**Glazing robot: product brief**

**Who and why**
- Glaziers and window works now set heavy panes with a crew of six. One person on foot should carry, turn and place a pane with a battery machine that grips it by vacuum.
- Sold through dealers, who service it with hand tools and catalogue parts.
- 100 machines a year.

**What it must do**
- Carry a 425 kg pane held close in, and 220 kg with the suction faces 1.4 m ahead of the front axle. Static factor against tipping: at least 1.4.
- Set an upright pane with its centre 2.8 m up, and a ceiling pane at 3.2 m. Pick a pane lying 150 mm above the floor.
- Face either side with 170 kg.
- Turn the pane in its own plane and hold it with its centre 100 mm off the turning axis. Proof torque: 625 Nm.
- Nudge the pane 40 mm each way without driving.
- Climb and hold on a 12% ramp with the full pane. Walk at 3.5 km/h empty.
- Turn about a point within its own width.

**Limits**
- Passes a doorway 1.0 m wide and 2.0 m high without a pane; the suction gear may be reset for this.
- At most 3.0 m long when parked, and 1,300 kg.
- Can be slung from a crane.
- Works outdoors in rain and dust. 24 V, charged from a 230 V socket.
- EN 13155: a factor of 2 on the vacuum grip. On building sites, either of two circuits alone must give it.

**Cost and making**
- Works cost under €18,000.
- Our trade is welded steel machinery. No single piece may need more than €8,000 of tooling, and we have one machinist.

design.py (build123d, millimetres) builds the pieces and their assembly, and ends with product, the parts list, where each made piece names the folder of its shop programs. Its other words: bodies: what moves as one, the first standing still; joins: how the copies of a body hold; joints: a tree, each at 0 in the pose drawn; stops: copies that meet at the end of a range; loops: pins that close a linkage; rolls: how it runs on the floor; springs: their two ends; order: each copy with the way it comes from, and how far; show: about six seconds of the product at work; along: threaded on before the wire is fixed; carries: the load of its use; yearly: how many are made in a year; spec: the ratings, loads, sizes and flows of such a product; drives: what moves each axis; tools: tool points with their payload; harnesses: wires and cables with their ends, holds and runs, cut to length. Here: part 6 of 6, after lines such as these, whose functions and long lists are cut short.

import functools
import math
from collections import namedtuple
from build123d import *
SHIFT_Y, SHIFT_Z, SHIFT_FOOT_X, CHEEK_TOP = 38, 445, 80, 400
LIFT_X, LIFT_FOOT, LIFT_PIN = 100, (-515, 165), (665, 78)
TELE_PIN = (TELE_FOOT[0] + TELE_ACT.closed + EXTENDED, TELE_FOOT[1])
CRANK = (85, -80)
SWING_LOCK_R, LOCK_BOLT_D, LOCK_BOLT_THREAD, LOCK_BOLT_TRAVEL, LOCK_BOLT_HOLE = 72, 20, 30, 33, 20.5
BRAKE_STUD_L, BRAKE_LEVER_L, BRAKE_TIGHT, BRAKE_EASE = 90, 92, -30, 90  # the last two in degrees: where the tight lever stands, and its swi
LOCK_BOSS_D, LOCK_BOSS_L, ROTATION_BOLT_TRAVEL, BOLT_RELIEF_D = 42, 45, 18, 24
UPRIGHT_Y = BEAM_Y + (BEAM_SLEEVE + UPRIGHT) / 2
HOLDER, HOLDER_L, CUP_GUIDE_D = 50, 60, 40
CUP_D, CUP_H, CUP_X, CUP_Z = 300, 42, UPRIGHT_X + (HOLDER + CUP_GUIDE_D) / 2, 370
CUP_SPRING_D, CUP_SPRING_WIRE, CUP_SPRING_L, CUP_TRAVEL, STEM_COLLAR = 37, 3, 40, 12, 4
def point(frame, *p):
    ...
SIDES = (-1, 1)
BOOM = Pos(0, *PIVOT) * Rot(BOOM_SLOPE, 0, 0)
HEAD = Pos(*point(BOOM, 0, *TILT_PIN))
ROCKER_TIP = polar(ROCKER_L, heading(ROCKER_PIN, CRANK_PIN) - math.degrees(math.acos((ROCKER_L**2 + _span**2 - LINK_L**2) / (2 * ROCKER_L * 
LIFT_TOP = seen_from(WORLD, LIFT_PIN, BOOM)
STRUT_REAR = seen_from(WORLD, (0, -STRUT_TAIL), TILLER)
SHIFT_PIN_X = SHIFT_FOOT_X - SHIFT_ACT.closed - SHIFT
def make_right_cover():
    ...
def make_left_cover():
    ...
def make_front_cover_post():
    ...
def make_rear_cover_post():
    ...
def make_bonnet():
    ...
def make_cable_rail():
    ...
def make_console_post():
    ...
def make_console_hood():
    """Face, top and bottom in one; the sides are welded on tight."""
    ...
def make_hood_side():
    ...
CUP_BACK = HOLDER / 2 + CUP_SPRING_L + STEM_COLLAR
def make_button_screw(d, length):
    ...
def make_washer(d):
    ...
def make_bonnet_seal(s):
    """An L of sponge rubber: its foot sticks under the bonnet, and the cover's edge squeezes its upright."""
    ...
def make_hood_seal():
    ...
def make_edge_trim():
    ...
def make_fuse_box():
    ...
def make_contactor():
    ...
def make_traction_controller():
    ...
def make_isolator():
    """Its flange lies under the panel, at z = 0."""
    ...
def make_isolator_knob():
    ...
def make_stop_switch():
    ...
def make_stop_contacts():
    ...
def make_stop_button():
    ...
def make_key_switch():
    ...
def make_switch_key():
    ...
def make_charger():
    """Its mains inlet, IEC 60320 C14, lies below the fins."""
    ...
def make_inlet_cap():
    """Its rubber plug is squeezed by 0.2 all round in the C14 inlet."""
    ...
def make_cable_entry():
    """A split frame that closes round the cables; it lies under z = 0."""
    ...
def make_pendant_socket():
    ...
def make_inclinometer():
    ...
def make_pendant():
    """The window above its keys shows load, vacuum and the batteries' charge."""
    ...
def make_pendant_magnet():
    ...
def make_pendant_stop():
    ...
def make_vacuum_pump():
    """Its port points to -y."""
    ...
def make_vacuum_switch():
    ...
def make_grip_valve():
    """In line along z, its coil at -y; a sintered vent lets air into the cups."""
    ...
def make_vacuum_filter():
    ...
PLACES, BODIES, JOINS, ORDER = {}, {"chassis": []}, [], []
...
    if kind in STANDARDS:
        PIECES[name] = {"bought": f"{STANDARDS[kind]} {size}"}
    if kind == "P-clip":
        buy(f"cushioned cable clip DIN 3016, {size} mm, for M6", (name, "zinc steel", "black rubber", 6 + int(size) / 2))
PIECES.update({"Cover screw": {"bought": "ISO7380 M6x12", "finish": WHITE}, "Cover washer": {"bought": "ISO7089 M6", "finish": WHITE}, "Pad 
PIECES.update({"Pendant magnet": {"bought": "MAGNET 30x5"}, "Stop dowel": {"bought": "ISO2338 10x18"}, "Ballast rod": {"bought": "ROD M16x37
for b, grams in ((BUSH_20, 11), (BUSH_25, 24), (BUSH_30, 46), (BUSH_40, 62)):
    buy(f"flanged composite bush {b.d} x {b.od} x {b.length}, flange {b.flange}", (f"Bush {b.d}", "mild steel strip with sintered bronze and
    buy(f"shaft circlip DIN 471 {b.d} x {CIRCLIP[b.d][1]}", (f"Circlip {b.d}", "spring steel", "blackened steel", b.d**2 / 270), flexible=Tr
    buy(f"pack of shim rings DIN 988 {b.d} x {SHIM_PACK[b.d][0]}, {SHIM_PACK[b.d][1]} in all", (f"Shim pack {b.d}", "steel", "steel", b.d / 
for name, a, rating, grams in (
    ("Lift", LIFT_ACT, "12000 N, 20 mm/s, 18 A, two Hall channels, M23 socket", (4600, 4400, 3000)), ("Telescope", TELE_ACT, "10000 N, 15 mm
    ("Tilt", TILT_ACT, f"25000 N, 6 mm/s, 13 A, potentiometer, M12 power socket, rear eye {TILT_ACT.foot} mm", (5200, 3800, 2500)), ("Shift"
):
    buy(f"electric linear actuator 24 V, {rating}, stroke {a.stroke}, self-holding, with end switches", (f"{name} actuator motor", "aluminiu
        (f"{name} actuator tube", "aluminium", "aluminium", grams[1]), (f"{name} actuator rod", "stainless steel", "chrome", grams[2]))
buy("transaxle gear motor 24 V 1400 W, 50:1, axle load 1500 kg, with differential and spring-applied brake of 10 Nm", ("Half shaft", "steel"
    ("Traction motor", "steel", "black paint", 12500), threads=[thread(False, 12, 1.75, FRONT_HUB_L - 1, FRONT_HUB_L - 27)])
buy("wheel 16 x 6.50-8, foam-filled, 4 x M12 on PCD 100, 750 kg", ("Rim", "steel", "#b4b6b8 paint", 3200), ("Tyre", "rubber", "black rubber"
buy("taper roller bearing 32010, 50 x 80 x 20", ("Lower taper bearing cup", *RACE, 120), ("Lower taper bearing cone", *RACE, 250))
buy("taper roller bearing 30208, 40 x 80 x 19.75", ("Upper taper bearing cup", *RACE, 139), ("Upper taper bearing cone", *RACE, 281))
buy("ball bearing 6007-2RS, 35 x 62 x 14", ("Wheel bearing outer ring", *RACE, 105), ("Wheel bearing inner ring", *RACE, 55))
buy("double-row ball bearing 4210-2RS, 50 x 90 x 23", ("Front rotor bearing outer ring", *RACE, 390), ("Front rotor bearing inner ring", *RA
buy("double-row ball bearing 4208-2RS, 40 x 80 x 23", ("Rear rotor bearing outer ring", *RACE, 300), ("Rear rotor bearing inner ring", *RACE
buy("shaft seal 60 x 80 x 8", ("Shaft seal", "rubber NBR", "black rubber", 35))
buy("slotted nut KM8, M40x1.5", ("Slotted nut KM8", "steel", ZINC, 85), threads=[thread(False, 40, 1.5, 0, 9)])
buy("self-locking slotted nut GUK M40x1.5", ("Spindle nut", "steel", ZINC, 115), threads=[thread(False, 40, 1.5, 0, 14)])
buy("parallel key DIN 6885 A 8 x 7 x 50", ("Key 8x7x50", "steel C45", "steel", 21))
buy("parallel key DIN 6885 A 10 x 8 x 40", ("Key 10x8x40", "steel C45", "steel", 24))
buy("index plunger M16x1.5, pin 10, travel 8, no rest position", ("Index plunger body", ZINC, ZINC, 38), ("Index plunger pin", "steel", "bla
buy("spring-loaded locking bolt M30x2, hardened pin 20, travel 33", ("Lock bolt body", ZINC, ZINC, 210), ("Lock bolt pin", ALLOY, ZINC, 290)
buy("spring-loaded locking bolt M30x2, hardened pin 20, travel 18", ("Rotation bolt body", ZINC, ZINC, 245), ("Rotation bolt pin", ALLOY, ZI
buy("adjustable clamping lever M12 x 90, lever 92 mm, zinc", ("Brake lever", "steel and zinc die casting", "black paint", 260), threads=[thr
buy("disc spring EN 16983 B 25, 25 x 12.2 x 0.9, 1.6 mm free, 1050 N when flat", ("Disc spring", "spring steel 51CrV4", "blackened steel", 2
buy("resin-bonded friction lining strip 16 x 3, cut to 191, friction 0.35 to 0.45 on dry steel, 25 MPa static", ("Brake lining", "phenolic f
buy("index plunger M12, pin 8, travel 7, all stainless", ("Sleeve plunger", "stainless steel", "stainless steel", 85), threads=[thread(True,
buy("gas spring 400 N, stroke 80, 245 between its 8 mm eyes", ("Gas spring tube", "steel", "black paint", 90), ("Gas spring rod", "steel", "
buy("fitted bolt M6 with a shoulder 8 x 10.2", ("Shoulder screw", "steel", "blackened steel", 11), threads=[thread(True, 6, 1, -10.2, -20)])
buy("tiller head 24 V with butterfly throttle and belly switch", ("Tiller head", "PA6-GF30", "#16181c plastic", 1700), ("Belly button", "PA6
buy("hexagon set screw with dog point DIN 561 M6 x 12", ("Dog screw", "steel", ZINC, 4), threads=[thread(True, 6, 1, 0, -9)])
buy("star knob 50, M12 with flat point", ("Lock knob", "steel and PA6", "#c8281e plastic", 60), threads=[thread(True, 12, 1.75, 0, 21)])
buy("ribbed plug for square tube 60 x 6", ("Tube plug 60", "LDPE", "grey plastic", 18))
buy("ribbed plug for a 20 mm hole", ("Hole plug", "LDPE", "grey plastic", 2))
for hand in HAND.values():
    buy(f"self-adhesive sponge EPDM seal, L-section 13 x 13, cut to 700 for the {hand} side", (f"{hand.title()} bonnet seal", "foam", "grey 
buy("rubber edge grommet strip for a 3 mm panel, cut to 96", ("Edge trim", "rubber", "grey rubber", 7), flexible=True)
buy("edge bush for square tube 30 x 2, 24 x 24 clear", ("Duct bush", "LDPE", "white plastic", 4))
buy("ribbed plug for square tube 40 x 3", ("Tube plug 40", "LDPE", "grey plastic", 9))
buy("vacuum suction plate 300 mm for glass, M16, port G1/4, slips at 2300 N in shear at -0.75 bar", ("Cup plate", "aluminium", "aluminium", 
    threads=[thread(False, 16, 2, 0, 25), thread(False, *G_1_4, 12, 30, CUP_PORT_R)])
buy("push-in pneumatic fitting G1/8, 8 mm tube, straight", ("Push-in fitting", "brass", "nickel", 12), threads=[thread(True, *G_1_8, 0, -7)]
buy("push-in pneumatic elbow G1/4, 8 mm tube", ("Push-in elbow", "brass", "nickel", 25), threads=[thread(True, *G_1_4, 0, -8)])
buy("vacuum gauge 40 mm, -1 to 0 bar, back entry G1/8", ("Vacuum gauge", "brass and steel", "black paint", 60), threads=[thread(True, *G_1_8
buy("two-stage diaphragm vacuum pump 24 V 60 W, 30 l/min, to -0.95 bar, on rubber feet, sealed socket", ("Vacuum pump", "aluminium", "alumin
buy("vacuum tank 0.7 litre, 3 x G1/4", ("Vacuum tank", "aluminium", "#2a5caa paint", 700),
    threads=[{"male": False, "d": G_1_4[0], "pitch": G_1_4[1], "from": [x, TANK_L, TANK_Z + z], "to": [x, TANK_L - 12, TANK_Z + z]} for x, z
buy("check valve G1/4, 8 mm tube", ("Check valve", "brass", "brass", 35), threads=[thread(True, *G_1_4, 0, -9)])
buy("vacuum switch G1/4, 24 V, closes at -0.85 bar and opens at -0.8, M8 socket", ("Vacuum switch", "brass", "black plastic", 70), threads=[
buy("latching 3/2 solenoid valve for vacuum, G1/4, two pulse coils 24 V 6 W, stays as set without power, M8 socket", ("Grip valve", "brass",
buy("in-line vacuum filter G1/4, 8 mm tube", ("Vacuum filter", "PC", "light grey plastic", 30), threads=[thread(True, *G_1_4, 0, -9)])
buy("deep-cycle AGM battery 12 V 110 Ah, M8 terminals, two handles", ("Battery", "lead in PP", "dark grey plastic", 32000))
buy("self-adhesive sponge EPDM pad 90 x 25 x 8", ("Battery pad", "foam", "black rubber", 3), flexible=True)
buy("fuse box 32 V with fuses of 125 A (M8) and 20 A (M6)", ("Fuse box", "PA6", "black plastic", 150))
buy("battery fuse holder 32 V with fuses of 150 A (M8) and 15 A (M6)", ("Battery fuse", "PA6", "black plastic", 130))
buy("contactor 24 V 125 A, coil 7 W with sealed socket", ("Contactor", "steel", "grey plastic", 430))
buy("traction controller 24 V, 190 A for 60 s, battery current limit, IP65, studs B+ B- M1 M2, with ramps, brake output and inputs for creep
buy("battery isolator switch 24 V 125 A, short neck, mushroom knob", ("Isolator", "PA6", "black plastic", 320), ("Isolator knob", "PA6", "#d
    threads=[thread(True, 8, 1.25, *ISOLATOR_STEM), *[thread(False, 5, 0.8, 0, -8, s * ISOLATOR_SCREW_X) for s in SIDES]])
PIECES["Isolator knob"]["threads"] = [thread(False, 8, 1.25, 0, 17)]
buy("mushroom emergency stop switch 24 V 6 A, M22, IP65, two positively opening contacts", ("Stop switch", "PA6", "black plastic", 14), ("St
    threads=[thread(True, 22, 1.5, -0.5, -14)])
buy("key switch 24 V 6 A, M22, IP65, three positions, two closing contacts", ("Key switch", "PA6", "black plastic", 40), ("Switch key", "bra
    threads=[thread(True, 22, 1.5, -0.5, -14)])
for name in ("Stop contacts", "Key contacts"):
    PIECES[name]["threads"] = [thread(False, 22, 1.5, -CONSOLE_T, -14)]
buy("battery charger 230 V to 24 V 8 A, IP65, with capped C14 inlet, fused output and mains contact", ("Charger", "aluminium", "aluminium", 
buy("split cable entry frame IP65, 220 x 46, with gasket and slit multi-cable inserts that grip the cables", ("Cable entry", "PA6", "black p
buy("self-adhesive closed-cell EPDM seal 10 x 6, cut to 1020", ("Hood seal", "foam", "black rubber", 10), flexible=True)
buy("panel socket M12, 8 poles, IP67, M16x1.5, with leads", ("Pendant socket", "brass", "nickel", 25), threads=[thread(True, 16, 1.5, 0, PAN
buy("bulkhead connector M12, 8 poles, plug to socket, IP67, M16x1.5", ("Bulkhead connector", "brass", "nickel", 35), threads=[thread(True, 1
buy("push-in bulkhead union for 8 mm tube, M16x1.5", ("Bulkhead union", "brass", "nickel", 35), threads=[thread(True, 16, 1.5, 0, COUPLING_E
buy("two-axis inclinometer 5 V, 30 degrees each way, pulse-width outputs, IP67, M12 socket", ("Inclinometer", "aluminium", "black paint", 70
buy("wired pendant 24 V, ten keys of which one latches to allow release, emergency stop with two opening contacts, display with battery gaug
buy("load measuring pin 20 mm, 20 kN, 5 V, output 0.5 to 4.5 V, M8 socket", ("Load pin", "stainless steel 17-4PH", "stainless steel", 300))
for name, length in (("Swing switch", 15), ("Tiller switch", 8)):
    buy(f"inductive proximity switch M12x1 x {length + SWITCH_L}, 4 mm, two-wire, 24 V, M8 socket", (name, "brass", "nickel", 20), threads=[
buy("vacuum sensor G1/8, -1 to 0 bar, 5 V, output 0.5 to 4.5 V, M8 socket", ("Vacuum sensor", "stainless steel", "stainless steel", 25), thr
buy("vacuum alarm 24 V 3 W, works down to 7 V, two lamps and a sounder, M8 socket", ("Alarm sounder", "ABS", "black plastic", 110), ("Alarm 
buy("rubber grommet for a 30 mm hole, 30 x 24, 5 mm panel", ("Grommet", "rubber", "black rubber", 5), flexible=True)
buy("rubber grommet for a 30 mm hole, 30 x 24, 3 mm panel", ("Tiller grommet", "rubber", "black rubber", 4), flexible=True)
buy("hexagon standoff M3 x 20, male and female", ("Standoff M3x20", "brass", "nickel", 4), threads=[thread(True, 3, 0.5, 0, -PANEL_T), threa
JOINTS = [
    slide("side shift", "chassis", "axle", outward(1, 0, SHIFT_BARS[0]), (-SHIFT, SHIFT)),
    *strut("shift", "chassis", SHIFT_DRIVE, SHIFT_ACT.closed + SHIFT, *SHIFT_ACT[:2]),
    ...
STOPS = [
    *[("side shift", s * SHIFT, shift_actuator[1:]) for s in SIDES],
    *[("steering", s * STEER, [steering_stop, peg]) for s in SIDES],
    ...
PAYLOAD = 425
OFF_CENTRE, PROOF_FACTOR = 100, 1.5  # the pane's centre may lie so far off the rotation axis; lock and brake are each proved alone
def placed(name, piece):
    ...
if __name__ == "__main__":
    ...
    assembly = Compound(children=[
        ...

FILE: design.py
        *placed("Vacuum switch", make_vacuum_switch()),  # Vacuum switch
        *placed("Grip valve", make_grip_valve()),  # Grip valve
        *placed("Vacuum filter", make_vacuum_filter()),  # Vacuum filter
        *placed("Button screw M5x10", make_button_screw(5, 10)),  # Button screw M5x10
        *placed("Vacuum pump", make_vacuum_pump()),  # Vacuum pump
        *placed("Traction controller", make_traction_controller()),  # Traction controller
        *placed("Contactor", make_contactor()),  # Contactor
        *placed("Fuse box", make_fuse_box()),  # Fuse box
        *placed("Cable rail", make_cable_rail()),  # Cable rail
        *placed("Button screw M5x8", make_button_screw(5, 8)),  # Button screw M5x8
        *placed("Charger", make_charger()),  # Charger
        *placed("Inlet cap", make_inlet_cap()),  # Inlet cap
        *placed("Cable entry", make_cable_entry()),  # Cable entry
        *placed("Pendant socket", make_pendant_socket()),  # Pendant socket
        *placed("Inclinometer", make_inclinometer()),  # Inclinometer
        *placed("Hood seal", make_hood_seal()),  # Hood seal
        *placed("Button screw M5x25", make_button_screw(5, 25)),  # Button screw M5x25
        *placed("Console post", make_console_post()),  # Console post
        *placed("Button screw M6x12", make_button_screw(6, 12)),  # Button screw M6x12
        *placed("Pendant", make_pendant()),  # Pendant
        *placed("Pendant stop", make_pendant_stop()),  # Pendant stop
        *placed("Pendant magnet", make_pendant_magnet()),  # Pendant magnet
        *placed("Console hood", make_console_hood()),  # Console hood
        *placed("Stop switch", make_stop_switch()),  # Stop switch
        *placed("Stop button", make_stop_button()),  # Stop button
        *placed("Stop contacts", make_stop_contacts()),  # Stop contacts
        *placed("Hood side", make_hood_side()),  # Hood side
        *placed("Key switch", make_key_switch()),  # Key switch
        *placed("Switch key", make_switch_key()),  # Switch key
        *placed("Key contacts", make_stop_contacts()),  # Key contacts
        *placed("Button screw M6x10", make_button_screw(6, 10)),  # Button screw M6x10
        *placed("Bonnet", make_bonnet()),  # Bonnet
        *placed("Edge trim", make_edge_trim()),  # Edge trim
        *placed("Left bonnet seal", make_bonnet_seal(-1)),  # Left bonnet seal
        *placed("Right bonnet seal", make_bonnet_seal(1)),  # Right bonnet seal
        *placed("Isolator", make_isolator()),  # Isolator
        *placed("Isolator knob", make_isolator_knob()),  # Isolator knob
        *placed("Front cover post", make_front_cover_post()),  # Front cover post
        *placed("Rear cover post", make_rear_cover_post()),  # Rear cover post
        *placed("Left cover", make_left_cover()),  # Left cover
        *placed("Cover washer", make_washer(6)),  # Cover washer
        *placed("Cover screw", make_button_screw(6, 12)),  # Cover screw
        *placed("Right cover", make_right_cover()),  # Right cover
    ])

product = {
    "name": "Glazing robot 425",
    "yearly": 100,
    "pieces": PIECES,

    "bodies": BODIES,
    "joins": JOINS,  # bushes and ribbed plugs are drawn as fitted, without their oversize; screws and slotted nuts have threadlocker, listed only at the cups
    "joints": JOINTS,
    "stops": [{"joint": joint, "at": value, "between": pair} for joint, value, pair in STOPS],
    "loops": [
        *[{"between": [f"{HAND[s]} lift rod", "boom"], "at": [s * LIFT_X, *LIFT_TOP], "axis": RIGHT} for s in SIDES],
        {"between": ["shift rod", "axle"], "at": [SHIFT_PIN_X, SHIFT_Y, SHIFT_Z], "axis": AHEAD},
        {"between": ["telescope rod", "inner boom"], "at": point(BOOM, 0, *TELE_PIN), "axis": RIGHT},
        {"between": ["link", "knuckle"], "at": point(HEAD, 0, *CRANK), "axis": RIGHT},
        {"between": ["tilt rod", "rocker"], "at": point(BOOM, 0, *ROCKER_TIP), "axis": RIGHT},
        {"between": ["strut rod", "tiller"], "at": [0, *STRUT_REAR], "axis": RIGHT},
    ],
    "springs": [{"copy": cup["spring"], "from": ["frame", point(cup["axis"], 0, 0, HOLDER / 2)], "to": [body, point(cup["axis"], 0, 0, CUP_BACK - STEM_COLLAR)]} for body, cup in CUPS.items()],
    "rolls": {"along": AHEAD, "wheels": [[body, tyre] for body, tyre in TYRES.items()]},
    "drives": [
        # 1400 W at 2800 rpm and 72 A through 50:1 at 90%, peak at 190 A; one motor drives both wheels through a differential
        # With the rated pane a slope of 15% pulls 2280 N, and rolling adds 300: the motor gives 2730 N, the brake 2440 N (2710 with the gears' loss).
        # The rear wheels stay down up to 2770 N with 250 kg at full reach (0.21 g), and up to 3150 N with 425 kg and the telescope in.
        *[{"joint": f"{HAND[s]} front wheel", "by": [transaxle, shaft], "rated": 107, "peak": 280, "speed": 336, "brake": True} for s, shaft in zip(SIDES, half_shafts)],
        {"joint": "side shift", "by": shift_actuator[1:], "rated": 6000, "peak": 7000, "speed": 7, "brake": True},
        # two 12 kN actuators kept in step, of which one is listed, on the lever of 665 mm as drawn; it is 433 mm with the boom up
        {"joint": "lift", "by": lift_actuators[-1][1:], "rated": 15900, "peak": 18000, "speed": 1.8, "brake": True},
        {"joint": "telescope", "by": telescope_actuator[1:], "rated": 10000, "peak": 11500, "speed": 15, "brake": True},
        # 25 kN on the lever of 158 mm as drawn; it is 98 mm face down and 85 mm face up, and the rated pane asks 23.6 kN at most, with the boom right up
        {"joint": "tilt", "by": tilt_actuator[1:], "rated": 3950, "peak": 4400, "speed": 2.2, "brake": True},
    ],
    "tools": [{"on": crossbeam, "at": point(HEAD, 0, UPRIGHT_Y + CUP_BACK + CUP_H, 0), "payload_kg": PAYLOAD}],
    "carries": [{"on": [cup["plate"] for cup in CUPS.values()], "newtons": round(PAYLOAD * 9.81)}],
    "harnesses": HARNESSES,
    "order": ORDER,
    "show": [
        {"move": {"tiller": 40, "left stabiliser lock": 8, "right stabiliser lock": 8}, "seconds": 0.4},
        {"move": {"roll": 400, "left stabiliser": 90, "right stabiliser": 90}, "seconds": 1},
        {"move": {"left stabiliser lock": 0, "right stabiliser lock": 0, "tiller": 0, "lift": -12, "telescope": 250, "tilt": -78}, "seconds": 1.2},
        {"move": {"lift": 20, "telescope": -100, "tilt": -20, "rotation lock": ROTATION_BOLT_TRAVEL, "swing lock": LOCK_BOLT_TRAVEL}, "seconds": 1.2},
        {"move": {"swing": 80, "steering": 35, "rotation brake": BRAKE_EASE}, "seconds": 0.9},
        {"move": {"swing": 0, "steering": 0, "rotation": 90}, "seconds": 1},
        {"move": {"rotation lock": 0, "rotation brake": 0, "swing lock": 0, "lift": 45, "telescope": 400, "tilt": -45}, "seconds": 1.3},
        {"move": {"side shift": 45, **dict.fromkeys(CUPS, CUP_TRAVEL / 2)}, "seconds": 0.6},
    ],
    "spec": {
        "grams": 1150000,
        "volts": 24,
        "loads": [{"joint": "rotation", "newton_metres": round(PROOF_FACTOR * PAYLOAD * 9.81 * OFF_CENTRE / 1000)}],
        # the 0.8 bar are a vacuum, through each way of the rotary union
        "flows": [{"of": "air", "bar": 0.8, "in": PORTS[f"{colour} spindle"]["at"], "out": PORTS[f"{colour} union"]["at"], "bore": 2} for colour in CIRCUITS.values()],
    },
}
